**Hand-over note: visit to a welding-cell builder**

The customer is a specialist maker of small welding cells, sold through dealers who install and look after them. They need a six-axis industrial robot arm for arc welding and light handling. They expect 1,500 a year. It is a middle-priced product: cost matters, but a cell that stands still costs them a dealer.

What it must do:
- Carry 6 kg at the flange, with the centre of mass up to 80 mm in front of it and 50 mm off its axis.
- Carry a 12 kg wire feeder at the elbow. The feeder has four M6 screws at 46 x 26 mm, and its centre of mass is 150 mm above them.
- Reach at least 1,050 mm from the waist axis to the wrist centre.
- Turn at least 300° at the waist and 600° at the flange. Bend the wrist 120° each way with a straight torch neck 32 mm across.
- Move at 130°/s or more on the three main axes and 350°/s on the wrist axes.
- Return to a point within 0.1 mm.

What it must fit:
- Their pedestal: four M16 anchors, 256 mm across and 264 mm along. The foot must stay within 350 mm square.
- Tools to ISO 9409-1-25-4-M4.
- Their cabinet: three-phase 200 V drives, with two leads that end in size 10B hoods. Air comes in a 4 mm hose and is wanted at the elbow.

Mass: 150 kg at most, as dealers lift it with a small hoist.

Conditions: indoors, two shifts, with spatter, grinding dust and fumes. No axis may sink when power fails, and the arm must still know its position after six months switched off. A dealer must be able to change any motor with the arm on its pedestal.

# The design

**1. What torch and feeder ask of each axis**

The tool weighs 59 N and the feeder 118 N. I put the elbow, forearm and wrist at 20 kg and the upper arm at 15 kg, both estimates to be weighed.

- Bend and roll: the tool's lever is √(150² + 50²) = 158 mm, so 9.3 N m.
- Twist: 59 N x 50 mm = 3.0 N m.
- Elbow: tool 59 x 0.61 = 36, feeder 118 x 0.33 = 39, own weight about 34. Together 109 N m, even if all act at once.
- Shoulder: 373 N at 0.6 m = 224, plus the elbow's 109 and the arm's own 44, so 377 N m.

| Axis | Needed, N m | Joint rated / peak, N m | Motor x ratio, N m | Joint speed | Motor speed / limit, rpm |
|---|---|---|---|---|---|
| J1 waist | acceleration only | 490 / 1,200 | 4 x 160 = 640 | 150°/s | 3,990 / 4,000 |
| J2 shoulder | 377 | 400 / 1,000 | 3.6 x 141 = 508 | 160°/s | 3,760 / 4,000 |
| J3 elbow | 109 | 120 / 300 | 1.1 x 141 = 155 | 170°/s | 3,995 / 5,000 |
| J4 roll | 9.3 | 27 / 69 | 1 x 68 = 68 | 400°/s | 4,520 / 5,000 |
| J5 bend | 9.3 | 12 / 24 | 0.32 x 87 = 28 | 400°/s | 5,800 / 6,000 |
| J6 twist | 3.0 | 6 / 12 | 0.32 x 50 = 16 | 520°/s | 4,330 / 5,000 |

Motor torques are before losses. The reducers set the limits, so the amplifiers cap the current.

**2. A plain chain, held from one side**

The shoulder stands 150 mm ahead of the waist axis. The upper arm is 600 mm long, and the wrist centre lies √(442² + 85²) = 450 mm from the elbow. Stretched out, that gives 1,200 mm.

A parallel link would bring the elbow motor down to the shoulder. It loses because its rod and the arm come into line, which cuts the elbow's 315° of travel. A forked upper arm loses too: the cycloidal reducers have main bearings that take the tilting load, so a second side only adds mass.

**3. Keeping the waist's middle free**

Twelve motor leads and an air hose must pass an axis that turns 340°. A motor on that axis would push them into an outside loop. I set it 97.5 mm to the side, where a 22-tooth pinion drives a 108-tooth wheel on a hollow 32.54:1 reducer. A fixed pipe with a 42 mm bore takes the lines through the middle.

Six M12 bolts on a 136 mm circle hold the reducer. A 1,000 N m tilt loads the worst one with 4 x 1,000 / (6 x 0.136) = 4.9 kN, well below its preload of about 40 kN, taken for grade 8.8.

**4. Weight low, light links above**

The base is cast iron. Turret, upper arm, elbow casing and forearm are A356-T6. Milling the upper arm from solid would start from a 19 kg block (745 x 170 x 56 mm), too much waste at this volume. As a casting its pockets open to both faces, so it needs no cores.

The forearm tube is 58 mm outside and 44 mm inside. The tool bends it with 59 N x 0.48 m, which gives 2.2 MPa, where A356-T6 bears about 60 MPa in fatigue. Stiffness and the room inside decide its size.

**5. A wrist too slim for its motors**

The bend motor is 62 mm square and 119 mm long with its cap. The fork that holds the wrist is 53 mm wide. So the motor sits on the elbow and drives through 34:37 spur gears, a hollow shaft, mitre gears, a belt and an 80:1 strain-wave gearbox. The play lies ahead of that gearbox: about 0.0147 rad / 80 x 70 mm = 0.013 mm at the flange.

The twist motor, 60 mm square, lies across the forearm's head. Its belt, a shaft through the left pivot and mitre gears lead to a 50:1 set. No lead crosses the bend axis, so none limits the flange's 720°. The fork has a 37 mm scoop at each end position, which lets the torch neck through at 140°.

**6. Leads, air and spatter**

- The harness rises through the waist pipe and runs up the arm as a 22 mm bundle in a 28 mm channel, under a 2 mm steel guard.
- The loops at shoulder and elbow are clamped at both ends and sleeved in glass cloth.
- Only the twist motor's two leads go on. They run in a fixed 13 mm tube inside the hollow drive shaft.
- Power uses 30 of 32 contacts in the upper socket, and the coders use 24 of 42 in the lower. A plate with grommets keeps the waist's twist off the contacts.
- Four D cells back up the coders: about 12 Ah / 1 mA = 12,000 h.

**7. Running into the stops**

Waist and elbow have pressed steel pins with urethane sleeves. The waist pin is mild steel, meant to bend before the turret's lug is harmed. The shoulder has a rubber buffer on two posts. A full-speed crash at the shoulder deforms the posts and their seats in the turret, and a loosened post may not stop the arm again. Before release, buffer, posts and seats must be reworked and crash-tested to stop the fully loaded arm with the seats left whole, which may cost some travel. The model still has the old buffer, posts and seats, without this rework.

**8. Making**

- Base, turret, upper arm, elbow casing: sand cast with draft, and with stock on the main faces, then milled.
- Forearm: gravity die cast round two sand cores, then milled. The gear cover is die cast without cores, as its hump opens one way.
- Wrist housing: milled from 6061-T6, as it is a small block full of close seats.
- Shafts, pipe, flange parts: turned C45, ground where bearings or seals run.
- Spur gears: 16MnCr5, hobbed and case-hardened.
- Coder caps: moulded polycarbonate.
- Guard, panel, cable clamps: laser-cut and bent sheet. Gaskets: die cut.
- Bought: motors with brakes and coders, reducers, bearings, seals, mitre gears, belts, pulleys, connectors.

**9. Assembly and service**

1. Screw the pipe to the waist reducer and bolt both to the base. Add the centre gear, then the turret and its motor.
2. Fit the shoulder reducer, the upper arm and the shoulder motor, then the elbow with its reducer and motor.
3. Put drive shaft and guide tube into the forearm. Bolt the roll gearbox on from inside, then add its input, the bend wheel and the rear bearing.
4. Bolt this unit to the elbow and fit the roll and bend motors.
5. Fit the wrist, bend gearbox, cross shaft, twist shaft and trunnion. Every mitre gear, also the drive shaft's in step 3, is shimmed before it is pressed on.
6. Add the flange unit, twist motor, belts and idler.
7. Thread the harness, close the covers, grease and master the axes.

Five motors unbolt from outside. The sixth, the twist motor, comes out once both forearm covers, the idler, both belts, the clamp on its leads and its plug are off. The arm must be propped or slung from the dealer's hoist before a shoulder or elbow motor is removed. The tool comes off before a roll, bend or twist motor, as the wrist then loses a brake.

**10. Check against the brief**

- Payload and feeder: met for static load at the wrist axes, not yet shown at shoulder and elbow. The shoulder has only 6% in hand over the summed worst case, and the elbow 10%, both on estimated weights. The links must be weighed and the sums redone before release; acceleration under full load is to be tested.
- Reach: met, 1,200 mm.
- Travel: met. Waist 340°, bend ±140° with the neck, flange 720°.
- Speed: met by the ratios, at least 150°/s and 400°/s.
- Repeatability: to be tested.
- Pedestal, tool face, feeder pad, hoods and air: met. The foot is 306 x 302 mm.
- Mass: met, 136 kg.
- No sinking: to be tested. The shoulder brake must hold 377 / 141 = 2.7 N m.
- Position memory: met by the sum above, about 16 months.
- Motor change on the pedestal: met by the layout.
- Two shifts, spatter, dust and fumes: to be tested, above all on the plastic caps and hanging loops. The life of reducers, bearings and belts is still to be worked out.
- Cost: not costed. Prices for castings and bought parts have to be obtained first.

Trade-offs I accept:
- The mitre gears are bought loose and run on our own shafts, so their mesh rests on shimming and is still unproven. This point stays open: contact pattern and play must be checked under load before release.
- The gear cover stands 27 mm proud of the forearm's head.
- Roll turns the bend drive slightly, and bend the twist drive. The controller must correct both; the customer has yet to confirm that theirs can.

design.py (build123d, millimetres) builds the pieces and their assembly, and ends with product, the parts list, where each made piece names the folder of its shop programs. Its other words: bodies: what moves as one, the first standing still; joins: how the copies of a body hold; joints: a tree, each at 0 in the pose drawn; couples: gears, screws, belts and cables; cables: drawn only; order: each copy with the way it comes from, and how far; show: about six seconds of the product at work; stands: false if it is held, hung or bolted down; mounted: what a wall, door or bench holds; carries: the load of its use; yearly: how many are made in a year; spec: the ratings, loads, sizes and flows of such a product; drives: what moves each axis; tools: tool points with their payload. Part 1 of 4:

FILE: design.py
"""Six-axis arc-welding and handling robot, 6 kg at the wrist."""
import math
from functools import cache
from types import SimpleNamespace as Sizes

from build123d import *


X, Y, Z = Vector(1, 0, 0), Vector(0, 1, 0), Vector(0, 0, 1)

# Axes. Each link has a frame of its own: -x is forward, +y the side of the upper arm, z up.
SHOULDER_OUT, SHOULDER_UP = 150, 406
ARM_LENGTH = 600
ELBOW_SIDE = 10
ROLL_Y, ROLL_Z = -55, 85
FOREARM_LENGTH = 442  # the wrist centre reaches 1200
FLANGE_OUT = 70
POSE = {"J1": -15, "J2": 70.3, "J3": 37.1, "J4": 0, "J5": 90, "J6": 0}
RANGE = {"J1": (-170, 170), "J2": (-90, 160), "J3": (-75, 240), "J4": (-190, 190), "J5": (-140, 140), "J6": (-360, 360)}

# Castings and fits
DRAFT, STOCK, LEAD = 1, 3, 0.5
PLAY, WIDE_PLAY, GLUE_GAP, PRESS, BEARING_GRIP = 0.04, 0.15, 0.03, 0.04, 0.01
DOWEL, SMALL_DOWEL, WRIST_DOWEL = (6, 8), (4, 6), (3, 4)  # diameter, and the depth in each of the two pieces
DIAMOND_LAND, DIAMOND_FLANK, DIAMOND_PLAY, DIAMOND_GRIP = 1, 30, 0.02, 0.012  # width of a diamond pin's lands, angle of its flanks, play of its head, interference of its shank
EDGE_BREAK = 0.3  # on cut edges that a hand meets; on the milled pieces it is cut but not drawn
BUFFER = (18, 28, 25)  # bore, outside and length of the urethane sleeves on the stops of J1 and J3

# Base
FOOT, FOOT_H, FOOT_R, FOOT_PAD, FOOT_RELIEF = 302, 15, 15, 42, 4
ANCHOR_D, ANCHOR_MOUTH, ANCHOR_X, ANCHOR_Y = 18, 19.5, (-136, 128), 128
DRUM_R, BASE_H, RIM_PCD = 145, 207, 266
ROOM_R, DECK_Z, DECK_HOLE, DRAIN_PCD = 113, 148, 96, 188
BOX_X, BOX_Y, PANEL_X = 152, 104, 163
WINDOW_Y, WINDOW_Z = 90, (37, 162)
RECESS_X, RECESS_Y, RECESS_Z, RECESS_STEP = (3, 52), 130, (115, 147), 4
MARK_X, MARK_Z = -143, 185
PANEL_T, PANEL_Z, PANEL_LIP = 1.5, (19, 208), 11.5
SOCKET_Y, SOCKET_Z, SOCKET_SCREWS, SOCKET_CUT = -42, (138, 78), (83, 32), (66, 35)  # Han 10B housing
BATTERY_Y, BATTERY_Z, BATTERY_CUT, BATTERY_SCREWS = 48, 104, 76, (56, 88)
AIR_AT, EARTH_AT = (64, 46), (28, 46)
RELIEF_GAP, RELIEF_T, GROMMET_D, GROMMET_PCD = 40, 1.5, 40, 24
CABLE_D = ((10, 10, 8, 8, 6, 6), (6, 6, 5, 5, 5, 5))  # J1 to J6: power with brake from the upper socket, coder from the lower
HOSE_D, BUNDLE_D, SLEEVE_D = 4, 22, 25.5

# Waist: hollow cycloidal reducer
WAIST = Sizes(seat=184, carrier=176, neck=196, case=228, top=247, pilot=184, bolts=136, case_bolts=204, sleeve=268, ratio=32.54)
WAIST_O_RINGS = {"Inner": 108, "Outer": 160}
TURRET_BOLTS = (22.5, 67.5, 112.5, 142.5, 202.5, 247.5, 292.5, 337.5)
PIPE_D, PIPE_BORE, PIPE_PCD, PIPE_TOP = 48, 42, 76, 307
WAIST_MODULE, WAIST_PINION, WAIST_WHEEL, WHEEL_PCD = 1.5, 22, 108, 72
WAIST_MOTOR_Y, WAIST_MOTOR_Z = -WAIST_MODULE * (WAIST_PINION + WAIST_WHEEL) / 2, 320
WAIST_STOP = Sizes(x=140, d=22, sunk=30, top=260, lug=16)

# Turret
TABLE_R, TABLE_Z, DOME_R, ROOF_Z, COLLAR_Z = 115, 262, 91, 283, 305
HOOD = [(-233, 352), (-233, 476), (-215, 494), (-88, 494), (-69, 472), (-36, 376), (-36, 276), (-188, 276), (-188, 294)]
HOOD_SIDE = [(-8, 520), (-16, 430), (-31, 352), (-59, 298), (-59, 250), (42, 250), (30, 356), (28, 520)]
REAR_RIB = [(-100, 319), (-24, 319), (-24, 372), (-8, 440), (-8, 530), (-100, 530)]  # what its front edge leaves free, as (y, z)
BUTTRESS = [(-186, 292), (-219, 338), (-219, 364), (-96, 466), (-69, 466), (-34, 388), (-34, 258), (-96, 258), (-108, 266), (-160, 268)]
KNEE = [(88, 258), (113, 258), (113, 264), (150, 266), (178, 278), (88, 278)]  # under the hood's floor
APRON_R, APRON_Z, APRON_POST = 132, (277, 287), (-55, -122)
HOOD_ROOM = [(-218, 348), (-224, 388), (-224, 472), (-213, 483), (-91, 483), (-79, 469), (-58, 380), (-58, 290), (-173, 290)]
SHOULDER_MOTOR_Y, SHOULDER_BOSS_R, HOOD_PAD_Z, HOOD_EDGE = 19, 88, 499, 4
HOOD_PLUGS = [(-188, 32, HOOD_PAD_Z), (-161, 32, HOOD_PAD_Z)]
CLAMP_PITCH, CLAMP_ROOM, CLAMP_T, CLAMP_W = 44, (24, 24), 1.5, 14
TURRET_CLAMP = (5, 46, WAIST_MOTOR_Z)

# Shoulder and elbow: cycloidal reducers
SHOULDER = Sizes(seat=50, case=159, length=22, pilot=130, sunk=12, carrier=116, face=48, bolts=145, m=6, count=12, first=7.5, arm_bolts=90, arm_count=10, arm_m=10, bore=32, ratio=141)
ELBOW = Sizes(seat=44, case=104, length=30, pilot=80, sunk=6, carrier=80, face=32, bolts=93, m=5, count=8, first=22.5, arm_bolts=60, arm_count=8, arm_m=8, bore=22, ratio=141)
SHOULDER_STOP = Sizes(d=20, sunk=26, posts=(-34, 27), span=92, width=32, thick=16)  # two posts and their buffer; posts, from its middle, and span in degrees
ELBOW_STOP = Sizes(radius=80, seat=83, sunk=28, lug=29)

# Upper arm
HUB_R, BOSS_R, HUB_STEP_Z, FLARE_Z = 85, 60, 62, 215
RIB_Y, WEB_Y, ARM_PARTING, BACK_Y = 76, (97, 102), 100, 126
HUB_Y, BOSS_Y = SHOULDER.seat + SHOULDER.face, (ELBOW_SIDE + ELBOW.seat + ELBOW.face, 113)
CROSS_Z, DROP_SMALL, DROP_LARGE = 305, (21, 12), ((184, 41), (452, 41))
SIDE_POCKET = [(52, 180), (24, 288), (24, 324), (52, 456)]
STOP_PAD_Y, STOP_X, STOP_Z = 70, 18, 100
CHANNEL_W, CHANNEL_Z, HARNESS_R = 28, (112, 440), 32  # the harness leaves the channel through the front edge
GUARD_W, GUARD_T, GUARD_Z, GUARD_LIPS = 108, 2, (172, 470), ((50, 46), (34, 58))
GUARD_SCREWS = [(x, BACK_Y, z) for x in (-47, 47) for z in (184, 300, 418, 462)]
ARM_CLAMP_Z = 72
HOLD_DOWNS = [(x, BACK_Y, STOP_Z) for x in (-STOP_X, STOP_X)]  # the arm is bolted to the mill through them

# Elbow casing
GEARBOX_X, MOTOR_SEAT_X, PAD_Z, COLLAR_H = (-108, -62), -55, 166, 5
GEARBOX = [(40, 14), (40, 119), (-48, 147), (-108, 147), (-143, 116), (-143, 48), (-106, 14)]
PAD_Y, PAD_HOLES = (-110, -46), (26, 46)
PORT_X, PORT_Y, PORT_Z = -98, -156, (107, 77, 57)
CHEEK = [(-66, 125), (-5, 125), (-5, 66), (12, 50), (36, 48), (52, 35), (52, -58), (-48, -58), (-94, 17), (-66, 17)]
CHEEK_WEB = [(-66, 108), (-16, 74), (6, 48), (6, -50), (-46, -56), (-100, 17), (-66, 17)]  # from the ring to the gearbox
SHELF = [(44, -52), (44, -58), (-48, -58), (-94, 17), (-87, 17), (-45, -52)]  # its knee clears the chuck that taps the motor bolts
ELBOW_MOTOR_Y, CHEEK_Y, CHEEK_WEB_Y, SHELF_Y, RING_R, RING_Y = 14, (16, 23), 39, -62, 58, 60
CABLE_WINDOW, ELBOW_CLAMP, ELBOW_CLAMP_TURN, AIR_ELBOW = (-51, -23), (8, -10, -58), 45, (GEARBOX_X[1] - 2, -112, 38)
ELBOW_PLUGS = [((0, 31, -50), -Z), ((-74, -96, 16), -Z), ((PORT_X, AIR_ELBOW[1], 26), -Z)]  # grease outlets of J3 and J4, end of the air drilling
ROLL_NIPPLE, GEARBOX_BOSS = (-72, 39, ROLL_Z), (GEARBOX_X[1], -102, 21)
# Roll: spur stage and hollow strain-wave gearbox
ROLL = Sizes(seat=-103, case=110, pilot=90, sunk=3, body=82, back=-14, room=66, output=-109, bolts=101, plate_bolts=74, arm_bolts=48, spigot=70, sleeve=28, wheel=-27.5, ratio=50)
ROLL_MOTOR, ROLL_TEETH = (-104, 92), (42, 57)
GEAR_FLOOR_X, GUIDE_D, GUIDE_WALL, GUIDE_LEAD = -67.5, 13, 0.5, 0.25

# Forearm
WRIST_X = -FOREARM_LENGTH
TUBE_D, TUBE_BORE, ROOT_D, SPIGOT_H = 58, 44, 78, 2.5
HEAD_Y, HEAD_R = 42, 13
HEAD = [(-270, 34), (-309, 42), (-421, 42), (-467, 27)]
TAIL_X, TAIL = -209, (42, 62)
FORK_Y = 26.5
FORK_END, FORK_NOSE, TOOL_ROOM = 66, 44, 37  # the slot runs back far enough for the wrist's 280 degrees with a tool on
COVER_Y, COVER_RIM, COVER_WALL, GASKET_T, GASKET_GAP = 39, 43.5, 3, 0.6, 0.5
COVER_TOPS = (58.5, 66)  # over gearbox and motor, and over the belt
COVER_SCREWS = [(x, s * z) for x, z in ((-416, 36), (-363, 36.5), (-314, 36.5), (-279, 28)) for s in (-1, 1)]
COVER_DOWELS = [(-390, 36), (-290, -31)]
GASKET_HOLES = [(at, 4.3) for at in COVER_SCREWS] + [(at, 4) for at in COVER_DOWELS]
SERVICE_Y, SERVICE_Z, SERVICE_T = -39, HEAD[1][1] - HEAD_R, 2  # the flat of the left cheek is a cover
FOAM_T, FOAM_GAP = 1.5, 1  # its closed-cell gasket, free and squeezed
SERVICE_STUDS, STUD = [(-393, 0), (-302.5, -20), (-302.5, 20)], (6, 10)
PLUG_ROOM_X, PLUG_ROOM_Z, WRIST_CLAMP = (-296, -274), 25, Sizes(x=-280, y=-6.5, pitch=26, width=11, thick=2, insert=15, corner=2)
WRIST_LEADS_Z = (2.7, -3.2)  # power and coder of J6 in the guide tube

# Bend: motor on the elbow, spur stage, hollow shaft in the forearm, mitre gears, belt, strain-wave gearbox
BEND_MOTOR, BEND_TEETH = (-20, 91), (34, 37)
SHAFT_D, SHAFT_BORE, SHAFT_TRACK = 24, 15, 22
BEND = Sizes(face=23.5, seat=33.5, back=50, hub=38, pilot=49.5, case=62, room=45, bolts=56, hub_bolts=17, hub_pin=28, cam_bore=9, ratio=80)
BEND_MITRE = Sizes(teeth=33, bore=20, hub=25, near=12.5, toe=14, back=21)  # from the apex: the shaft's end, the small end of the teeth, the shim's seat
MITRE_RECESS = 1
BELT_PITCH, BELT_W, BELT_BACK, PULLEY_TEETH, PULLEY_W, PULLEY_BORE = 3, 6, 1.3, 20, 8, 8  # 3GT
BEND_BELT, TWIST_BELT, IDLER_TAKES = 399, 267, 1
MITRE_X = WRIST_X + (BEND_BELT - IDLER_TAKES - PULLEY_TEETH * BELT_PITCH) / 2
IDLER, IDLER_THROW = (-390, -17), 2.5

# Twist: motor across the forearm's head, belt, shaft in the left pivot, mitre gears, strain-wave set
TWIST_MOTOR = Sizes(x=WRIST_X + (TWIST_BELT - PULLEY_TEETH * BELT_PITCH) / 2, y=-26, flange=60, thick=7, length=78, pilot=50, pcd=70)
TWIST_MITRE = Sizes(teeth=20, bore=8, hub=15, near=6.5, toe=7.5, back=15)
BELT_FLOOR_Y, TRUNNION = -30, Sizes(back=-35.5, seat=-33, tip=-13, flange=42, pilot=29, pcd=36, screws=range(80, 300, 50))

# Wrist; z runs from the bend axis to the flange
WRIST_W, WRIST_Z = 50, (-30, 27.5)
UNIT_D, UNIT_PCD, UNIT_Z = 50, 44, (33.5, 56, 61)
RETAINER_GAP = 0.1  # the retainer stands off the flange housing, so that it clamps the bearing's outer ring
SPLINE_PILOT, CUP_D, CUP_Z, CUP_PCD, CUP_SPIGOT, CAM_Z = 38, 36, 51, 14, 8, (28, 34.5)
WRIST_WALL_Y, TWIST_BEARINGS_Z = 18.5, (-24.5, 19)
FLANGE_D, FLANGE_PCD, FLANGE_RECESS, FLANGE_PIN = 31.5, 25, 16, 4  # ISO 9409-1-25-4-M4

# Servo motors
MOTORS = {
    "J1": Sizes(flange=130, thick=14, corner=12, across=126, length=166, pilot=(110, 6), pcd=145, m=8, neck=(22, 23), shaft=(16, 30), stud=10, key=(5, 20), socket=18, cap=33, cap_across=121, side=0, grams=(6300, 2100, 1100, 200)),
    "J2": Sizes(flange=130, thick=14, corner=12, across=126, length=145, pilot=(110, 6), pcd=145, m=8, neck=(22, 23), shaft=(16, 30), stud=10, key=(5, 20), socket=18, cap=33, cap_across=113, side=0, grams=(5600, 1900, 1100, 200)),
    "J3": Sizes(flange=90, thick=11, corner=8, across=84, length=95, pilot=(80, 3), pcd=100, m=6, neck=(14, 20), shaft=(10, 24), stud=6, key=(3, 16), socket=12, cap=21, cap_across=82, side=0, grams=(2300, 700, 500, 120)),
    "J4": Sizes(flange=90, thick=11, corner=8, across=84, length=95, pilot=(80, 3), pcd=100, m=6, neck=(14, 20), shaft=(10, 7), stud=6, key=(3, 6), socket=12, cap=21, cap_across=82, side=45, grams=(2200, 650, 500, 120)),
    "J5": Sizes(flange=62, thick=12, corner=5, across=62, length=99, pilot=(50, 3), pcd=72, m=5, neck=(11, 13), shaft=(8, 7), stud=5, key=(3, 6), socket=12, cap=20, cap_across=62, side=0, grams=(1150, 300, 250, 100)),
}
CAP_WALL, CAP_RIM = 2.5, {**dict.fromkeys(MOTORS, 3), "J2": 14}

# Standard parts: thread pitch, clearance hole, head diameter, key, nut (across flats, height), washer (bore, outside, thickness)
PITCH = {3: 0.5, 4: 0.7, 5: 0.8, 6: 1, 8: 1.25, 10: 1.5, 12: 1.75, 16: 2}
CLEAR = {3: 3.4, 4: 4.5, 5: 5.5, 6: 6.6, 8: 9, 10: 11, 12: 13.5}
HEAD_D = {3: 5.5, 4: 7, 5: 8.5, 6: 10, 8: 13, 10: 16, 12: 18, 16: 24}
HEX_KEY = {3: 2.5, 4: 3, 5: 4, 6: 5, 8: 6, 10: 8, 12: 10, 16: 14}
NUT = {5: (8, 4.7), 6: (10, 5.2), 8: (13, 6.8), 10: (16, 8.4)}
WASHER = {3: (3.2, 7, 0.5), 4: (4.3, 9, 0.8), 5: (5.3, 10, 1), 6: (6.4, 12, 1.6), 8: (8.4, 16, 1.6), 10: (10.5, 20, 2)}
SPRING_WASHER_T, LARGE_WASHER = 0.5, (3.2, 9, 0.8)  # DIN 137, pressed flat; ISO 7093 M3
SEAL_RING = {6: (6.2, 10, 1), 8: (8.2, 14, 1), 10: (10.2, 20, 2)}  # DIN 7603
KEY_SUNK = {2: 1.2, 3: 1.8, 5: 3}  # DIN 6885
SHIM, SHIM_T = {8: (8.1, 14), 20: (20.1, 25)}, 0.5  # bore and outside by shaft; each pack is drawn as one ring of its nominal thickness
FLANGE_BEARING = 2008
BEARINGS = {688: (8, 16, 5), 696: (6, 15, 5), 698: (8, 19, 6), 6704: (20, 27, 4), 6705: (25, 32, 4), 6805: (25, 37, 7), 6806: (30, 42, 7), 6811: (55, 72, 9),
            6901: (12, 24, 6), 6903: (17, 30, 7), 6904: (20, 37, 9), FLANGE_BEARING: (20, 36, 8)}  # bore, outside, width
PIPE_SEAL, GUIDE_SEAL, SHAFT_SEAL, WRIST_SEAL = (PIPE_D, 65, 8), (GUIDE_D, 17, 3), (SHAFT_TRACK, 28, 4), (25, 37, 5)  # shaft, outside, width


# ---------------------------------------------------------------- places and features

def facing(at, out, x=None):
    """The plane through a point that looks toward out."""
    return Plane(Vector(at), x_dir=x or (Y if abs(out.X) > 0.9 else X), z_dir=out)


def circle_of(at, out, pcd, count, start=0):
    """Points on a bolt circle; count may list the angles."""
    angles = [start + 360 * k / count for k in range(count)] if isinstance(count, int) else count
    return [facing(at, out).from_local_coords((pcd / 2 * math.cos(math.radians(a)), pcd / 2 * math.sin(math.radians(a)))) for a in angles]


def corners_of(at, out, width, height):
    return [facing(at, out).from_local_coords((i * width / 2, j * height / 2)) for i, j in ((-1, -1), (1, -1), (1, 1), (-1, 1))]


def at_y(points, y):
    return [Vector(x, y, z) for x, z in points]


def outline(points, radius=0):
    """A polygon with rounded corners."""
    if sum(a[0] * b[1] - a[1] * b[0] for a, b in zip(points, [*points[1:], points[0]])) < 0:
        points = points[::-1]
    with BuildSketch() as s:
        Polygon(*points, align=None)
        if radius:
            fillet(s.vertices(), radius)
    return s.sketch


def oblong(u, v, radius=0):
    return outline([(u[0], v[0]), (u[1], v[0]), (u[1], v[1]), (u[0], v[1])], radius)


def octagon(across, notch=0, notch_pcd=0):
    with BuildSketch() as s:
        RegularPolygon(across / 2, 8, major_radius=False, rotation=22.5)
        if notch:
            with PolarLocations(notch_pcd / 2, 8, 22.5):
                Circle(notch, mode=Mode.SUBTRACT)
    return s.sketch


def teardrop(z0, r0, z1, r1):
    """Two circles on the second axis, and the tangents between them."""
    rise = (r0 - r1) / (z1 - z0)
    side, way = math.sqrt(1 - rise * rise), math.copysign(1, z1 - z0)
    a, b = (r0 * side, z0 + r0 * rise), (r1 * side, z1 + r1 * rise)
    with BuildSketch() as s:
        with BuildLine():
            Line(a, b)
            ThreePointArc(b, (0, z1 + way * r1), (-b[0], b[1]))
            Line((-b[0], b[1]), (-a[0], a[1]))
            ThreePointArc((-a[0], a[1]), (0, z0 - way * r0), a)
        make_face()
    return s.sketch


def wrap(wheels, out=0):
    """The outline of a band that runs counterclockwise round (u, v, radius) wheels, so far out; a wheel on its back has a negative radius."""
    spans = []
    for (u0, v0, r0), (u1, v1, r1) in zip(wheels, wheels[1:] + wheels[:1]):
        angle = math.atan2(v1 - v0, u1 - u0) - math.acos((r0 - r1) / math.hypot(u1 - u0, v1 - v0))
        side = Vector(math.cos(angle), math.sin(angle))
        spans.append((Vector(u0, v0) + side * (r0 + out), Vector(u1, v1) + side * (r1 + out)))
    with BuildSketch() as s:
        with BuildLine():
            for (a, b), (c, _) in zip(spans, spans[1:] + spans[:1]):
                Line(a, b)
                TangentArc(b, c, tangent=b - a)
        make_face()
    return s.sketch


def side_plane(y):
    """Sketches on it read (x, z); it looks toward -y."""
    return Plane.XZ.offset(-y)


def block(x, y, z):
    return Solid.make_box(x[1] - x[0], y[1] - y[0], z[1] - z[0], Plane((x[0], y[0], z[0])))


def rod(at, way, d, length):
    return Solid.make_cylinder(d / 2, length, facing(at, way))


def boss(at, way, d, length, draft=2):
    """A cast round that narrows from d along its way."""
    return Solid.make_cone(d / 2, d / 2 - length * math.tan(math.radians(draft)), length, facing(at, way))


def spun(profile, at=(0, 0, 0), way=Z):
    """The body of revolution of (radius, height) points."""
    return Solid.revolve(Face(Wire.make_polygon([(r, 0, h) for r, h in profile])), 360, Axis.Z).moved(facing(at, way).location)


def note(p, kind, **sizes):
    """Keeps a machined feature's sizes with the piece, for its programs."""
    p.features = [*getattr(p, "features", []), Sizes(kind=kind, **sizes)]


def finished(p):
    part = p.part
    part.features = getattr(p, "features", [])
    return part


def sink(p, kind, points, way, profile, **sizes):
    add([spun([(0, 0), *profile], at, way) for at in points], mode=Mode.SUBTRACT)
    note(p, kind, points=[tuple(Vector(at)) for at in points], way=tuple(way), **sizes)


def drill(p, points, way, d, depth, blind=False):
    sink(p, "drill", points, way, [(d / 2, 0), (d / 2, depth), (0, depth + 0.3 * d * blind)], d=d, depth=depth, blind=blind)


def counterbore(p, points, way, d, depth):
    sink(p, "counterbore", points, way, [(d / 2, 0), (d / 2, depth), (0, depth)], d=d, depth=depth)


def screw_holes(p, points, way, m, depth, sunk=0):
    """Clearance holes, with counterbores for cap screws."""
    if sunk:
        counterbore(p, points, way, HEAD_D[m] + (1 if m > 3 else 0.5), sunk)
    drill(p, [Vector(at) + way * sunk for at in points], way, CLEAR[m], depth - sunk)


def tap(p, points, way, m, depth, drilled=0):
    core, drilled = m - PITCH[m], drilled or depth + 2 * PITCH[m]
    pilot = [(core / 2, depth), (core / 2, drilled), (0, drilled + 0.3 * core)] if drilled > depth else [(0, depth)]
    sink(p, "tap", points, way, [(m / 2, 0), (m / 2, depth), *pilot], d=m, depth=depth, drilled=drilled)


def mouth(d, lead):
    return [(d / 2 + lead, 0), (d / 2, lead)] if lead else [(d / 2, 0)]


def ream(p, points, way, d, depth, blind=True, lead=0.3):
    pilot = [(d / 2 - 0.1, depth), (d / 2 - 0.1, depth + 0.6), (0, depth + 0.6 + 0.3 * (d - 0.2))] if blind else [(0, depth)]
    sink(p, "ream", points, way, [*mouth(d, lead), (d / 2, depth), *pilot], d=d, depth=depth, blind=blind, lead=lead)


def bore(p, at, way, d, depth, lead=LEAD):
    """A round seat with its lead-in; without one, a plain clearance."""
    sink(p, "bore", [at], way, [*mouth(d, lead), (d / 2, depth), (0, depth)], d=d, depth=depth, lead=lead)


def deep_bore(p, at, way, d, depth):
    """A seat beyond an end mill's reach; a cast cone leads into it."""
    sink(p, "deep bore", [at], way, [(d / 2, 0), (d / 2, depth), (0, depth)], d=d, depth=depth)


def far_lead(p, at, way, d):
    """The lead-in of a seat that is bored from its other end."""
    sink(p, "far lead", [at], way, [(d / 2 + LEAD, 0), (d / 2, LEAD), (0, LEAD)], d=d, depth=3, lead=LEAD)


def mill_flat(p, way, x, y, z):
    """Takes the stock in a box off an open face."""
    add(block(x, y, z), mode=Mode.SUBTRACT)
    note(p, "flat", way=tuple(way), box=(x, y, z))


def pocket(p, sketch, way, depth):
    extrude(sketch, depth, dir=way, mode=Mode.SUBTRACT)
    note(p, "pocket", way=tuple(way), outline=sketch.face(), depth=depth)


def stepped(steps, start, side, lead):
    """(radius, z) points of (diameter, up to z) steps, with a chamfer on every outer corner; side is -1 in a bore."""
    points = []
    for k, (d, end) in enumerate(steps):
        r = d / 2
        before, after = (min(lead, side * (d - steps[j][0]) / 4) if 0 <= j < len(steps) else lead for j in (k - 1, k + 1))
        points += [(r - side * before, start), (r, start + before)] if before > 0 else [(r, start)]
        points += [(r, end - after), (r - side * after, end)] if after > 0 else [(r, end)]
        start = end
    return points


def turned(p, start, outer, inner=(), lead=LEAD):
    """A revolve about z from the steps of its outside and its bore."""
    inside = stepped(inner, start, -1, lead) if inner else [(0, start), (0, outer[-1][1])]
    revolve(Plane.XZ * outline(stepped(outer, start, 1, lead) + inside[::-1]), Axis.Z)
    note(p, "turned", start=start, outer=list(outer), inner=list(inner), lead=lead)


def teeth(p, module, count, z0, z1):
    """Involute teeth of 20 degrees; the first stands on +x."""
    pitch_r, backlash = module * count / 2, 0.06 * module
    base_r, root_r, tip_r = pitch_r * math.cos(math.radians(20)), pitch_r - 1.25 * module, pitch_r + 1.05 * module

    def unwound(r):
        angle = math.acos(min(base_r / r, 1))
        return math.tan(angle) - angle

    def flank(r, k, side):
        angle = 2 * math.pi * k / count + side * ((math.pi * module / 2 - backlash) / (2 * pitch_r) + unwound(pitch_r) - unwound(r))
        return Vector(r * math.cos(angle), r * math.sin(angle), z0)

    foot_r, gaps = max(base_r, root_r), []
    for k in range(count):
        a, b = ([flank(r, *tooth) for r in (root_r, foot_r, pitch_r, tip_r)] for tooth in ((k, 1), (k + 1, -1)))
        crown = (a[3] + b[3]) / 2 + Vector(a[3].X + b[3].X, a[3].Y + b[3].Y).normalized() * module
        lines = [(a[0], b[0]), (a[3], crown), (crown, b[3])] + [(a[0], a[1]), (b[0], b[1])] * (foot_r > root_r)
        gaps.append(Face(Wire([Edge.make_three_point_arc(*a[1:]), Edge.make_three_point_arc(*b[1:]), *(Edge.make_line(*ends) for ends in lines)])))
    add([Solid.extrude(gap, Z * (z1 - z0)) for gap in gaps], mode=Mode.SUBTRACT)
    note(p, "teeth", module=module, count=count, z=(z0, z1), backlash=backlash)


def keyway(p, d, width, z0, z1):
    """The keyway of a hub, on +x."""
    top = d / 2 + width - KEY_SUNK[width] + 0.2
    add(block((0, top), (-width / 2, width / 2), (z0, z1)), mode=Mode.SUBTRACT)
    note(p, "keyway", width=width, top=top, z=(z0, z1))


def key_outline(width, length):
    with BuildSketch() as s:
        SlotOverall(length, width, rotation=90)
    return s.sketch


def keyseat(p, d, width, length, z):
    """The seat of a round-ended key in a shaft, on +x."""
    pocket(p, facing((d / 2, 0, z), X) * key_outline(width, length), -X, KEY_SUNK[width])


def key_place(d, width, z):
    return Pos(d / 2 - KEY_SUNK[width], 0, z)


def folded(points, thickness, radius):
    """The section of a strip that is bent along points of its middle line."""
    with BuildSketch() as s:
        with BuildLine():
            FilletPolyline(*points, radius=radius + thickness / 2)
        trace(line_width=thickness)
    return s.sketch


# ---------------------------------------------------------------- standard parts

def hexagon(across, z):
    with BuildSketch() as s:
        RegularPolygon(across / 2, 6, major_radius=False)
    return Plane.XY.offset(z) * s.sketch


@cache
def make_cap_screw(m, length):
    r = HEAD_D[m] / 2
    with BuildPart() as p:
        add(spun([(0, -length), (m * 0.4, -length), (m / 2, m / 10 - length), (m / 2, 0), (r, 0), (r, m * 0.9), (r - m / 10, m), (0, m)]))
        extrude(hexagon(HEX_KEY[m], m), -0.55 * m, mode=Mode.SUBTRACT)
    return p.part


@cache
def make_set_screw(m, length):
    with BuildPart() as p:
        add(rod((0, 0, 0), -Z, m, length))
        extrude(hexagon(m / 2, 0), -0.4 * m, mode=Mode.SUBTRACT)
    return p.part


@cache
def make_nut(m):
    with BuildPart() as p:
        extrude(hexagon(NUT[m][0], 0), NUT[m][1])
        Hole(m / 2)
    return p.part


@cache
def make_ring(bore_d, outside, width):
    """A washer, a spacer or one ring of a bearing."""
    with BuildPart() as p:
        turned(p, 0, [(outside, width)], [(bore_d, width)], min(0.3, (outside - bore_d) / 6) * (width > 3))
    return p.part


def make_race(number, outer):
    """The outer or the inner ring of a ball bearing."""
    bore_d, outside, width = BEARINGS[number]
    track = round(bore_d + 0.4 * (outside - bore_d), 1)
    return make_ring(track + 0.1, outside, width) if outer else make_ring(bore_d, track, width)


@cache
def make_o_ring(bore_d, cord):
    with BuildPart() as p:
        Torus((bore_d + cord) / 2, cord / 2)
    return p.part


@cache
def make_dowel(d, depth):
    with BuildPart() as p:
        turned(p, 0, [(d, 2 * depth)], lead=0.3)
    return p.part


@cache
def make_diamond_pin(d, depth):
    """A round shank, and a head that bears on two lands only: it locates along y and gives way along x."""
    r, half = (d - DIAMOND_PLAY) / 2, DIAMOND_LAND / 2
    crest = math.sqrt(r * r - half * half)
    waist = half + crest * math.tan(math.radians(DIAMOND_FLANK))
    with BuildPart() as p:
        turned(p, 0, [(d + DIAMOND_GRIP, depth), (2 * r, 2 * depth)], lead=0)
        rims = p.edges().filter_by(GeomType.CIRCLE).sort_by(Axis.Z)
        chamfer([rims[0], rims[-1]], 0.3)
        for s in (-1, 1):
            extrude(Plane.XY.offset(depth) * outline([(s * waist, 0), (s * half, crest), (s * d, d), (s * d, -d), (s * half, -crest)]), depth, mode=Mode.SUBTRACT)
    return p.part


@cache
def make_key(width, length):
    with BuildPart() as p:
        extrude(Plane.YZ * key_outline(width, length), width)
    return p.part


@cache
def make_oil_seal(shaft, outside, width):
    r, big = shaft / 2, outside / 2 + 0.1
    with BuildPart() as p:
        add(spun([(big, 0), (big, width), (r + 1, width), (r, 3), (r, 1), (r + 2, 1), (r + 2.5, width - 2), (big - 1.5, width - 2), (big - 1.5, 0)]))
    return p.part


def make_thin_seal(shaft, outside, width):
    """Its lip isn't drawn"""
    return make_ring(shaft - 0.2, outside + 0.2, width)


@cache
def make_grease_nipple(m, across):
    with BuildPart() as p:
        extrude(hexagon(across, 0), m / 2)
        add(spun([(r * m / 6, z * m / 6) for r, z in ((0, -5), (3, -5), (3, 3), (2.2, 5.5), (3.2, 7.5), (2, 10), (0, 10))]))
    return p.part


@cache
def make_port_plug():
    with BuildPart() as p:
        add(spun([(0, -7), (5, -7), (5, 0), (7, 0), (7, 2), (6, 3), (0, 3)]))
        extrude(hexagon(5, 3), -4, mode=Mode.SUBTRACT)
    return p.part


# ---------------------------------------------------------------- servo motors

def cap_pcd(motor):
    return round(motor.cap_across / math.cos(math.pi / 8) - 8)


def socket_places(motor):
    """Where the power socket and the coder's socket stand on the motor's side."""
    heights = (motor.length - motor.socket - 2, motor.length + motor.socket / 2 + 2)
    return [Rot(0, 0, motor.side) * facing((0, -motor.across / 2, z), -Y).location for z in heights]


def shaft_end(motor):
    return -motor.neck[1] - motor.shaft[1]


def key_height(motor):
    return -motor.neck[1] - (motor.shaft[1] - 0.5) / 2


@cache
def make_motor_stator(name):
    m = MOTORS[name]
    with BuildPart() as p:
        with BuildSketch():
            RectangleRounded(m.flange, m.flange, m.corner)
        extrude(amount=m.thick)
        extrude(octagon(m.across), m.length)
        add(spun([(0, 0), (m.pilot[0] / 2 - PLAY / 2, 0), (m.pilot[0] / 2 - PLAY / 2, LEAD - m.pilot[1]), (m.pilot[0] / 2 - LEAD, -m.pilot[1]), (0, -m.pilot[1])]))
        add(rod((0, 0, -1), Z, m.socket, 7).moved(socket_places(m)[0]))
        add(rod((0, 0, -m.pilot[1]), Z, m.neck[0] + 0.06, m.length + m.pilot[1]), mode=Mode.SUBTRACT)
        add(rod((0, 0, m.thick), Z, m.across / 2 + 1, m.length * 0.7 - m.thick), mode=Mode.SUBTRACT)  # rotor tunnel
        add(rod((0, 0, m.length * 0.7), Z, m.across * 0.75, m.length * 0.2), mode=Mode.SUBTRACT)  # brake chamber
        drill(p, circle_of((0, 0, 0), Z, m.pcd, 4, 45), Z, CLEAR[m.m], m.thick)
        tap(p, circle_of((0, 0, m.length), Z, cap_pcd(m), 8, 22.5), -Z, 3, 7)
    return finished(p)


@cache
def make_motor_rotor(name):
    m = MOTORS[name]
    end = shaft_end(m)
    with BuildPart() as p:
        turned(p, end - m.stud - 1.5, [(m.stud, end + 0.5), (m.shaft[0] - 0.02, -m.neck[1]), (m.neck[0], m.thick + 0.1), (m.across / 2, m.length * 0.7 - 0.1), (m.neck[0], m.length - 1), (6, m.length + 8)], lead=0.2)
        keyseat(p, m.shaft[0], *m.key, key_height(m))
    return p.part


@cache
def make_motor_brake(name):
    m = MOTORS[name]
    with BuildPart() as p:
        turned(p, m.length * 0.7, [(m.across * 0.75, m.length * 0.75), (m.across * 0.65, m.length * 0.78), (m.across * 0.75, m.length * 0.9)], [(m.neck[0] + 0.2, m.length * 0.9)])
    return p.part


@cache
def make_pulse_coder(name):
    m = MOTORS[name]
    with BuildPart() as p:
        add(rod((0, 0, m.length), Z, m.across * 0.6, m.cap - 5))
        add(rod((0, 0, 6), -Z, m.socket, m.across * 0.25 + 6).moved(socket_places(m)[1]))
        add(rod((0, 0, m.length), Z, 6.2, 9), mode=Mode.SUBTRACT)
    return p.part


def cap_cup(name, inset):
    """The cup of a coder cap, with a flute at each screw; with inset, the room in it."""
    m = MOTORS[name]
    across, top = m.cap_across - (12 if name == "J2" else 4) - 2 * inset, m.cap - inset
    lean = {"J1": 2, "J2": 5, "J3": 7}.get(name, 4)
    with BuildPart() as p:
        loft([octagon(across), Plane.XY.offset(top) * octagon(across - lean)], ruled=True)
        chamfer(p.edges().group_by(Axis.Z)[-1], 2 - inset / 2)
        if inset and CAP_RIM[name] > 2 * inset:  # a high rim is cored out
            extrude(octagon(m.cap_across - 1 - 2 * inset), CAP_RIM[name] - inset, taper=1)
        add([Solid.make_cone(3.3 + inset, 4.1 + inset, m.cap, facing(at, Z)) for at in circle_of((0, 0, 0), Z, cap_pcd(m), 8, 22.5)], mode=Mode.SUBTRACT)
    return p.part


def cap_notch(name):
    """The opening through which the coder's socket leaves the cap."""
    m = MOTORS[name]
    half, top = m.socket / 2, m.socket + 2.5
    with BuildPart() as p:
        extrude(side_plane(14 - m.cap_across / 2) * outline([(-half - 1.2, -1), (half + 1.2, -1), (half, top), (-half, top)]), 20)
    return p.part


def cap_body(name):
    with BuildPart() as p:
        extrude(octagon(MOTORS[name].cap_across - 1), CAP_RIM[name], taper=1)
        add(cap_cup(name, 0))
    return p.part


def coder_cap(name):
    m = MOTORS[name]
    with BuildPart() as p:
        add(cap_body(name))
        add(cap_cup(name, CAP_WALL), mode=Mode.SUBTRACT)
        add(cap_notch(name), mode=Mode.SUBTRACT)
        add([boss(at, Z, CLEAR[3], CAP_RIM[name], -0.6) for at in circle_of((0, 0, 0), Z, cap_pcd(m), 8, 22.5)], mode=Mode.SUBTRACT)
    return p.part


def make_waist_coder_cap():
    return coder_cap("J1")


def make_shoulder_coder_cap():
    return coder_cap("J2")


def make_elbow_coder_cap():
    return coder_cap("J3")


def make_small_coder_cap():
    return coder_cap("J5")


@cache
def make_motor_plug(socket):
    """A keyed angle plug with a coupling ring; its cable leaves along +x."""
    with BuildPart() as p:
        turned(p, 1, [(socket + 3, socket + 2)])
        add(rod((0, 0, socket * 0.75), X, socket * 0.75, socket))
        add(rod((0, 0, 1), Z, socket, 5), mode=Mode.SUBTRACT)
    return p.part


# ---------------------------------------------------------------- base

PANEL_SCREWS = [(PANEL_X, y, z) for y in (-88, 0, 88) for z in (29, 196)]
BASE_DOWEL = circle_of((0, 0, WAIST.seat), Z, WAIST.bolts, [30])
TURRET_DOWEL = circle_of((0, 0, WAIST.top), Z, WAIST.case_bolts, [0])


def base_room():
    """The cored room under the deck, with the cable hole and the window to the panel."""
    with BuildPart() as p:
        add(spun([(0, -10), (ROOM_R + 3, -10), (ROOM_R, DECK_Z - 12), (ROOM_R - 12, DECK_Z), (DECK_HOLE / 2, DECK_Z), (DECK_HOLE / 2, WAIST.seat + STOCK),
                  (WAIST.carrier / 2 - STOCK, WAIST.seat + STOCK), (WAIST.carrier / 2 - STOCK + 1, BASE_H + 10), (0, BASE_H + 10)]))
        extrude(Plane.YZ.offset(78) * oblong((-WINDOW_Y, WINDOW_Y), WINDOW_Z, 6), PANEL_X - 68)
    return p.part


@cache
def base_body():
    """The outside of the casting; it is parted on y = 0."""
    half, top = FOOT / 2, BASE_H + STOCK
    with BuildPart() as p:
        extrude(Plane.XZ * oblong((-half - 2, half + 2), (-20, FOOT_H + 2)), half, both=True, taper=DRAFT)
        fillet([e for e in p.edges() if abs(e.center().X) > half - 2 and abs(e.center().Y) > half - 1], FOOT_R)
        add(spun([(0, 0), (DRUM_R + 5, 0), (DRUM_R + 5, FOOT_H + 1), (DRUM_R + 1.5, FOOT_H + 3), (DRUM_R, FOOT_H + 7), (DRUM_R, BASE_H - 2), (DRUM_R - 5, top), (0, top)]))
        extrude(Plane.XZ * oblong((60, BOX_X + 1), (0, top + 1)), BOX_Y, both=True, taper=DRAFT)
        extrude(Plane.XZ * oblong((100, PANEL_X + STOCK + 1), (PANEL_Z[0] + 3, PANEL_Z[1] - 3)), BOX_Y - 3, both=True, taper=DRAFT)  # rim inside the panel
        for side in (-1, 1):
            blend = [(side * (BOX_Y + out), z) for out, z in ((-2, 5), (6, 5), (6, FOOT_H + 0.5), (2, FOOT_H + 2.5), (0, FOOT_H + 7), (-2, FOOT_H + 7))]
            extrude(Plane.YZ.offset(90) * outline(blend), half - 90)
            bevel = [(side * (BOX_Y + out), BASE_H + up) for out, up in ((1, -4), (1, 6), (-9, 6))]
            add(extrude(Plane.YZ.offset(90) * outline(bevel), BOX_X - 88, mode=Mode.PRIVATE) - rod((0, 0, 0), Z, 2 * DRUM_R, 300), mode=Mode.SUBTRACT)
            for x in (RECESS_X, (-RECESS_X[1], -RECESS_X[0])):
                floor = facing((0, side * RECESS_Y, 0), Y * side, -X * side)
                add(cast_pocket(oblong(x, RECESS_Z, 3), floor, 18, 0) - rod((0, 0, 0), Z, 2 * (DRUM_R - RECESS_STEP), 300), mode=Mode.SUBTRACT)
                add(cast_pocket(oblong((x[0] + 1, x[1] - 1), (RECESS_Z[0] + 1, RECESS_Z[1] - 1), 3), floor, 18, 0), mode=Mode.SUBTRACT)
        add(block((-200, 200), (-200, 200), (-30, -STOCK)), mode=Mode.SUBTRACT)
    return p.part


@cache
def base_casting():
    span = (FOOT_PAD - FOOT / 2, FOOT / 2 - FOOT_PAD)
    with BuildPart() as p:
        add(base_body())
        add(base_room(), mode=Mode.SUBTRACT)
        add([block(span, (-200, 200), (-10, FOOT_RELIEF)), block((-200, 200), span, (-10, FOOT_RELIEF))], mode=Mode.SUBTRACT)
    return p.part


def make_base():
    with BuildPart() as p:
        add(base_casting())
        mill_flat(p, Z, (-200, 200), (-200, 200), (-10, 0))
        mill_flat(p, -Z, (-200, 200), (-200, 200), (BASE_H, BASE_H + 10))
        mill_flat(p, -X, (PANEL_X, PANEL_X + 10), (-150, 150), (-20, 250))
        mill_flat(p, X, (MARK_X - 5, MARK_X), (-60, 60), (MARK_Z, BASE_H + 30))
        drill(p, [(x, s * ANCHOR_Y, 0) for x in ANCHOR_X for s in (-1, 1)], Z, ANCHOR_D, FOOT_H + 1)  # M16 anchors
        add([spun([(0, 0), (ANCHOR_MOUTH / 2, 0), (0, ANCHOR_MOUTH / 2)], (x, s * ANCHOR_Y, FOOT_H), -Z) for x in ANCHOR_X for s in (-1, 1)], mode=Mode.SUBTRACT)
        bore(p, (0, 0, BASE_H), -Z, WAIST.case + 10, 1, 0)
        bore(p, (0, 0, BASE_H - 1), -Z, WAIST.neck + 4, 11)
        bore(p, (0, 0, BASE_H - 12), -Z, WAIST.carrier, BASE_H - 12 - WAIST.seat)
        tap(p, circle_of((0, 0, WAIST.seat), Z, WAIST.bolts, 6), -Z, 12, 25)
        ream(p, BASE_DOWEL, -Z, *DOWEL)
        drill(p, circle_of((0, 0, DECK_Z), Z, DRAIN_PCD, (45, 90, 135, 225, 270, 315)), Z, 6.6, BASE_H - 12 - DECK_Z)  # drains of the well round the reducer
        tap(p, circle_of((0, 0, BASE_H), Z, RIM_PCD, range(30, 360, 30)), -Z, 8, 14)
        ream(p, [(WAIST_STOP.x, 0, BASE_H)], -Z, WAIST_STOP.d, WAIST_STOP.sunk)
        drill(p, [(MARK_X, 0, MARK_Z + 11)], X, 8, 2.5, blind=True)  # seat of the mastering gauge
        tap(p, PANEL_SCREWS, -X, 5, 10)
    return finished(p)


def panel_face():
    """The panel between its bends, as (y, z), with its cut-outs."""
    bend = 2 * PANEL_T
    with BuildSketch() as s:
        add(oblong((bend - BOX_Y, BOX_Y - bend), (PANEL_Z[0] + bend, PANEL_Z[1] - bend)))
        with Locations(*[(SOCKET_Y, z) for z in SOCKET_Z]):
            RectangleRounded(*SOCKET_CUT, 2, mode=Mode.SUBTRACT)
            with GridLocations(*SOCKET_SCREWS, 2, 2):
                Circle(CLEAR[4] / 2, mode=Mode.SUBTRACT)
        with Locations((BATTERY_Y, BATTERY_Z)):
            RectangleRounded(BATTERY_CUT, BATTERY_CUT, 4, mode=Mode.SUBTRACT)
            with GridLocations(*BATTERY_SCREWS, 2, 2):
                Circle(CLEAR[4] / 2, mode=Mode.SUBTRACT)
        with Locations(*[at[1:] for at in PANEL_SCREWS], EARTH_AT):
            Circle(CLEAR[5] / 2, mode=Mode.SUBTRACT)
        with Locations(AIR_AT):
            Circle(5.2, mode=Mode.SUBTRACT)
    return s.sketch


def make_connector_panel():
    bend, middle, half_z = 2 * PANEL_T, sum(PANEL_Z) / 2, (PANEL_Z[1] - PANEL_Z[0]) / 2
    with BuildPart() as p:
        extrude(Plane.YZ.offset(PANEL_X) * panel_face(), PANEL_T)
        for way, reach, half in ((Y, BOX_Y, half_z), (-Y, BOX_Y, half_z), (Z, half_z, BOX_Y), (-Z, half_z, BOX_Y)):
            lip = folded([(reach - bend - 1, PANEL_T / 2), (reach - PANEL_T / 2, PANEL_T / 2), (reach - PANEL_T / 2, PANEL_T - PANEL_LIP)], PANEL_T, PANEL_T)
            extrude(Plane((PANEL_X, 0, middle), x_dir=way, z_dir=way.cross(X)) * lip, half - bend, both=True)
    return p.part


@cache
def make_panel_socket(columns, rows):
    """Han 10B bulkhead housing with its insert and locking lever; it seats on z = 0."""
    with BuildPart() as p:
        with BuildSketch():
            RectangleRounded(93, 43, 4)
        extrude(amount=6)
        with BuildSketch():
            RectangleRounded(73, 43, 5)
        extrude(amount=29)
        with BuildSketch():
            RectangleRounded(64, 34, 2)
        extrude(amount=-14)
        with BuildSketch(Plane.XY.offset(29)):
            RectangleRounded(66, 36, 3)
            RectangleRounded(54, 27, 2, mode=Mode.SUBTRACT)
            with GridLocations(48 / columns, 24 / rows, columns, rows):
                Circle(1.3)
        extrude(amount=-12, mode=Mode.SUBTRACT)
        for y in (-21.5, 24.5):
            extrude(side_plane(y) * outline([(-8, 9), (-8, 30), (-18, 40), (-26, 31), (-44, 44), (-58, 44), (-58, 36), (-46, 30), (-40, 9)], 2), 3)
        extrude(side_plane(23) * outline([(-46, 43), (-57, 43), (-64, 52), (-58, 56)], 1.5), 46)
        add(rod((-30, -27, 16), Y, 9, 54))
        tap(p, corners_of((0, 0, 0), Z, *SOCKET_SCREWS), Z, 4, 6, 6)
    return finished(p)


CELL_PITCH, LID_SCREWS = 35, [(0, s * 44, 6) for s in (-1, 1)]


@cache
def make_battery_case():
    with BuildPart() as p:
        with BuildSketch():
            RectangleRounded(80, 98, 4)
        extrude(amount=6)
        with BuildSketch():
            RectangleRounded(BATTERY_CUT - 1, BATTERY_CUT - 1, 12)
        extrude(amount=-59)
        counterbore(p, corners_of((0, 0, 6), Z, CELL_PITCH, CELL_PITCH), -Z, 34.4, 61.5)  # IEC LR20
        tap(p, corners_of((0, 0, 0), Z, *BATTERY_SCREWS), Z, 4, 6, 6)
        tap(p, LID_SCREWS, -Z, 4, 6, 6)
    return finished(p)


def make_battery_cover():
    with BuildPart() as p:
        extrude(Plane.XY.offset(6) * outline([(40, -38), (40, 38), (14, 40), (8, 49), (-8, 49), (-14, 40), (-40, 38), (-40, -38), (-14, -40), (-8, -49), (8, -49), (14, -40)], 3), 3)
        drill(p, LID_SCREWS, Z, CLEAR[4], 3)
    return p.part


@cache
def make_cell():
    with BuildPart() as p:
        turned(p, 0, [(34, 60), (9, 61.5)])
    return p.part


RELIEF_X = PANEL_X - RELIEF_GAP - RELIEF_T
RELIEF_SCREWS = [at for z in SOCKET_Z for at in corners_of((RELIEF_X, SOCKET_Y, z), X, *SOCKET_SCREWS)]
GROMMET_HOLES = circle_of((0, 0, 0), Z, GROMMET_PCD, (240, 180, 300, 0, 60, 120))


def make_relief_plate():
    """It stands behind the sockets, and its grommets keep the waist's twist off their contacts."""
    with BuildPart() as p:
        with BuildSketch(Plane.YZ.offset(RELIEF_X)):
            with Locations((SOCKET_Y, sum(SOCKET_Z) / 2)):
                RectangleRounded(SOCKET_SCREWS[0] + 9, SOCKET_Z[0] - SOCKET_Z[1] + GROMMET_D + 5, 4)
            with Locations(*[(SOCKET_Y, z) for z in SOCKET_Z]):
                Circle(GROMMET_D / 2, mode=Mode.SUBTRACT)
        extrude(amount=RELIEF_T)
        drill(p, RELIEF_SCREWS, X, CLEAR[4], RELIEF_T)
    return p.part


def make_grommet(socket):
    with BuildPart() as p:
        turned(p, -3, [(GROMMET_D + 6, 0), (GROMMET_D + 0.4, RELIEF_T), (GROMMET_D + 2, RELIEF_T + 3)], lead=0)
        for at, d in zip(GROMMET_HOLES, CABLE_D[socket]):
            drill(p, [at - Z * 3], Z, d - 0.3, RELIEF_T + 6)
    return p.part


@cache
def make_standoff():
    with BuildPart() as p:
        extrude(hexagon(7, 0), RELIEF_GAP)
        add(rod((0, 0, 0), -Z, 4, 6))
        tap(p, [(0, 0, RELIEF_GAP)], -Z, 4, 10)
    return finished(p)


def make_earth_lug():
    with BuildPart() as p:
        extrude(teardrop(0, 5, 9, 2.5), 0.8)
        add(rod((0, 8, 2.5), Y, 4.5, 6))
        Hole(2.65)
    return p.part


def make_air_elbow():
    """A swivel push-in elbow; the hose enters along -x."""
    with BuildPart() as p:
        extrude(hexagon(8, 0), 4)
        add([rod((0, 0, -4), Z, 5, 4), rod((0, 0, 4), Z, 7.8, 10), rod((0, 0, 9), X, 7.5, 14)])
        add([rod((0, 0, -4), Z, 2.5, 14.5), rod((0, 0, 9), X, 2.4, 14)], mode=Mode.SUBTRACT)
    return p.part


def make_air_fitting():
    with BuildPart() as p:
        extrude(hexagon(14, 0), 6)
        add(spun([(0, -14), (5, -14), (5, 0), (6, 0), (6, 16), (0, 16)]))
        Hole(2)
    return p.part


# ---------------------------------------------------------------- waist

def ring_groove(bore_d, at, way, cord=2):
    """The groove in a face for an O-ring, which it squeezes by a fifth."""
    inner, outer = bore_d / 2 - 0.2 * cord, bore_d / 2 + 1.2 * cord
    return spun([(inner, 0), (outer, 0), (outer, 0.8 * cord), (inner, 0.8 * cord)], at, way)

@cache
def make_waist_carrier():
    with BuildPart() as p:
        turned(p, WAIST.seat, [(WAIST.carrier - WIDE_PLAY, 212), (186, 236), (164, 254)], [(PIPE_D + 0.1, 224), (66.1, 254)])
        bore(p, (0, 0, WAIST.seat), Z, 66, 2.4, 0)
        add([ring_groove(d, (0, 0, WAIST.seat), Z) for d in WAIST_O_RINGS.values()], mode=Mode.SUBTRACT)
        screw_holes(p, circle_of((0, 0, 254), Z, WAIST.bolts, 6), -Z, 12, 254 - WAIST.seat, 12)
        tap(p, circle_of((0, 0, WAIST.seat), Z, PIPE_PCD, 4, 45), Z, 4, 8)
        ream(p, BASE_DOWEL, Z, DOWEL[0], DOWEL[1] + 1)
    return finished(p)


@cache
def make_waist_case():
    with BuildPart() as p:
        turned(p, BASE_H - 10, [(WAIST.neck, BASE_H + 1), (WAIST.case, WAIST.top), (WAIST.pilot - WIDE_PLAY, WAIST.top + 3)], [(WAIST.carrier + 0.4, 211.95), (186.1, 236.05), (168, WAIST.top + 3)])
        tap(p, circle_of((0, 0, WAIST.top), Z, WAIST.case_bolts, TURRET_BOLTS), -Z, 10, 36, 36)
        ream(p, TURRET_DOWEL, -Z, DOWEL[0], DOWEL[1] + 1)
    return finished(p)


@cache
def make_waist_input():
    with BuildPart() as p:
        turned(p, 224.05, [(66, 256), (82, WAIST.sleeve)], [(51, WAIST.sleeve - 4), (58, WAIST.sleeve)])
        tap(p, circle_of((0, 0, WAIST.sleeve), Z, WHEEL_PCD, 6), -Z, 4, 8)
    return finished(p)


def make_cable_pipe():
    with BuildPart() as p:
        turned(p, WAIST.seat - 4, [(86, WAIST.seat), (PIPE_D, PIPE_TOP)], [(PIPE_BORE, PIPE_TOP)], 1)
        screw_holes(p, circle_of((0, 0, WAIST.seat - 4), Z, PIPE_PCD, 4, 45), Z, 4, 4)
    return finished(p)


def make_centre_gear():
    seat = ROOF_Z - WAIST.sleeve
    with BuildPart() as p:
        turned(p, -3, [(58 - PLAY, 0), (WAIST_MODULE * (WAIST_WHEEL + 2), 10), (60, seat), (55 + BEARING_GRIP, seat + 9)], [(50, seat + 9)])
        screw_holes(p, circle_of((0, 0, 10), Z, WHEEL_PCD, 6), -Z, 4, 10, 4)
        teeth(p, WAIST_MODULE, WAIST_WHEEL, 0, 10)
    return finished(p)


def make_waist_pinion():
    m = MOTORS["J1"]
    with BuildPart() as p:
        turned(p, 0, [(WAIST_MODULE * (WAIST_PINION + 2), 13), (28, m.shaft[1])], [m.shaft])
        teeth(p, WAIST_MODULE, WAIST_PINION, 0, 13)
        keyway(p, m.shaft[0], m.key[0], 0, m.shaft[1])
    return finished(p)


def stop_pin(sunk, steps):
    """It is pressed so deep into its link, and has a thread to pull it by."""
    with BuildPart() as p:
        turned(p, -sunk, steps)
        tap(p, [(0, 0, steps[-1][1])], -Z, 8, 12)
    return finished(p)


def make_waist_stop():
    """A full-speed overrun bends it, at 12 kN, before the turret's lug is harmed; it is then replaced."""
    top = WAIST_STOP.top - BASE_H
    return stop_pin(WAIST_STOP.sunk, [(WAIST_STOP.d + PRESS, top - BUFFER[2]), (BUFFER[0], top)])


def make_shoulder_stop():
    s = SHOULDER_STOP
    return stop_pin(s.sunk, [(s.d + PRESS, s.thick), (s.d + 8, s.thick + 2)])


def make_elbow_stop():
    return stop_pin(ELBOW_STOP.sunk, [(BUFFER[0] + PRESS, BUFFER[2])])


def on_shoulder(y):
    return Vector(-SHOULDER_OUT, y, SHOULDER_UP)


STOP_R = math.hypot(STOP_X, STOP_Z)
BUFFER_ANGLE = 270 + math.degrees(math.atan2(STOP_X, STOP_Z)) + sum(RANGE["J2"]) / 2


def shoulder_stops(at, out, middle):
    return circle_of(at, out, 2 * STOP_R, [middle + angle for angle in SHOULDER_STOP.posts])


SHOULDER_POSTS = shoulder_stops(on_shoulder(SHOULDER.seat), -Y, BUFFER_ANGLE)


def shoulder_buffer_body():
    s = SHOULDER_STOP
    with BuildPart() as p:
        with BuildSketch():
            Circle(STOP_R + s.width / 2)
            Circle(STOP_R - s.width / 2, mode=Mode.SUBTRACT)
            add(outline([(0, 0), *((at.X, at.Y) for at in circle_of((0, 0, 0), Z, 4 * STOP_R, (-s.span / 2, s.span / 2)))]), mode=Mode.INTERSECT)
            fillet(vertices(), 3)
        extrude(amount=s.thick, taper=DRAFT)
    return p.part


def make_shoulder_buffer():
    """The stop screw of the upper arm meets its ends two degrees past the range, and a post before the arm reaches base or turret."""
    with BuildPart() as p:
        add(shoulder_buffer_body())
        drill(p, shoulder_stops((0, 0, 0), -Z, 0), Z, SHOULDER_STOP.d, SHOULDER_STOP.thick)
    return p.part


TURRET_PARTING = 26
WAIST_GREASE = [Vector(66, 0, ROOF_Z + 6), Vector(-20, 72, ROOF_Z + 6)]  # inlet and outlet


def hood_room():
    with BuildPart() as p:
        extrude(side_plane(SHOULDER_MOTOR_Y + 1) * outline(HOOD_ROOM, 6), 80, taper=DRAFT)
    return p.part


@cache
def hood():
    """The upright wall of the turret with its ribs round the shoulder motor."""
    with BuildPart() as p:
        extrude(side_plane(TURRET_PARTING) * outline(HOOD, 7), 94, both=True, taper=DRAFT)
        extrude(Plane.YZ * outline(HOOD_SIDE, 15), -260, mode=Mode.INTERSECT)
        front = [e for f in p.faces() if f.normal_at().Y < -0.5 for e in f.edges()]
        fillet([e for e in front if front.count(e) == 1], HOOD_EDGE)
        add(hood_room(), mode=Mode.SUBTRACT)
        extrude(Plane.YZ.offset(-84) * outline(REAR_RIB, 12), 60, mode=Mode.SUBTRACT)
    return p.part


@cache
def turret_casting():
    half, low, lug = MOTORS["J1"].flange / 2, WAIST.top - STOCK, WAIST_STOP.lug / 2
    with BuildPart() as p:
        add(hood())
        extrude(side_plane(SHOULDER_MOTOR_Y + 2) * oblong((-SHOULDER_OUT - half, half - SHOULDER_OUT), (SHOULDER_UP - half, SHOULDER_UP + half), 14), 4)
        add(boss(on_shoulder(TURRET_PARTING), Y, 2 * SHOULDER_BOSS_R - 6, SHOULDER.seat + STOCK - TURRET_PARTING))
        extrude(-(side_plane(TURRET_PARTING) * outline(BUTTRESS, 6)).face(), SHOULDER.seat - TURRET_PARTING, taper=2)
        extrude(Plane.YZ.offset(-176) * outline([(SHOULDER_MOTOR_Y + 2, 286), (SHOULDER_MOTOR_Y + 2, 312), (12, 297), (-6, 286)]), 124)  # blend from wall to floor
        extrude(Plane.XY.offset(470) * oblong((-202, -147), (17, 46), 8), HOOD_PAD_Z + 2 - 470, taper=DRAFT)
        extrude(-(side_plane(TURRET_PARTING) * oblong((-236, -220), (SHOULDER_UP - 14, SHOULDER_UP + 14), 3)).face(), 18, taper=2)  # pad for the zero mark
        add(spun([(0, low), (TABLE_R, low), (TABLE_R, TABLE_Z - 2), (TABLE_R - 3, TABLE_Z + 1), (DOME_R + 3, TABLE_Z + 1), (DOME_R, TABLE_Z + 4), (DOME_R - 1, ROOF_Z + 1),
                  (DOME_R - 7, ROOF_Z + 6), (46, ROOF_Z + 9), (41, COLLAR_Z), (0, COLLAR_Z)]))
        add(spun(KNEE) & block((-200, 0), (-54, 30), (250, 300)))
        flare = [(-WAIST_STOP.x - 10, lug), (14 - WAIST_STOP.x, lug), (-106, 3.5 * lug), (-90, 3.5 * lug)]
        extrude(Plane.XY.offset(WAIST.top + 1) * outline(flare + [(x, -y) for x, y in flare[::-1]], 4), 24)  # lug for the waist stop
        foot = [(58, -50), (58, -96), (20, -120), (-20, -120), (-58, -96), (-58, -50)]
        head = [(61, -40), (61, -138), (36, -156), (-36, -156), (-61, -138), (-61, -40)]
        loft([Plane.XY.offset(TABLE_Z - 5) * outline(foot, 6), Plane.XY.offset(WAIST_MOTOR_Z - 8) * outline(head, 6)], ruled=True)
        extrude(Plane.XY.offset(WAIST_MOTOR_Z - 9) * oblong((-half, half), (WAIST_MOTOR_Y - half, WAIST_MOTOR_Y + half), 10), 9 + STOCK)
        # an apron from the hood's floor to the motor's pedestal, with a post and a small rib at its end
        apron = [(70, APRON_Z[0]), (APRON_R, APRON_Z[0]), (APRON_R, APRON_Z[1] - 3), (APRON_R - 4, APRON_Z[1]), (70, APRON_Z[1])]
        add(spun(apron) & block((-200, APRON_POST[0]), (-200, -50), (250, 300)))
        add(rod((*APRON_POST, APRON_Z[0]), Z, 16, WAIST_MOTOR_Z - 8 - APRON_Z[0]))
        extrude(Plane.YZ.offset(-half - 4) * outline([(-108, 303), (-108, 315), (-113, 315), (-134, 306), (-134, 303)], 1), 14)
        extrude(facing(Vector(TURRET_CLAMP) + Z * 2, -Z) * oblong((-46, 30), (-8, 8), 6), 38)
        add(spun([(0, low), (85.5, low), (85, ROOF_Z - 3), (82, ROOF_Z), (27, ROOF_Z), (27, COLLAR_Z), (0, COLLAR_Z)]), mode=Mode.SUBTRACT)  # gear room
        add(spun([(0, 268), (16, 268), (17, 284), (46, 302), (47, 330), (0, 330)], (0, WAIST_MOTOR_Y, 0)), mode=Mode.SUBTRACT)
        add(rod(on_shoulder(0), Y, 96, 60), mode=Mode.SUBTRACT)
    return p.part
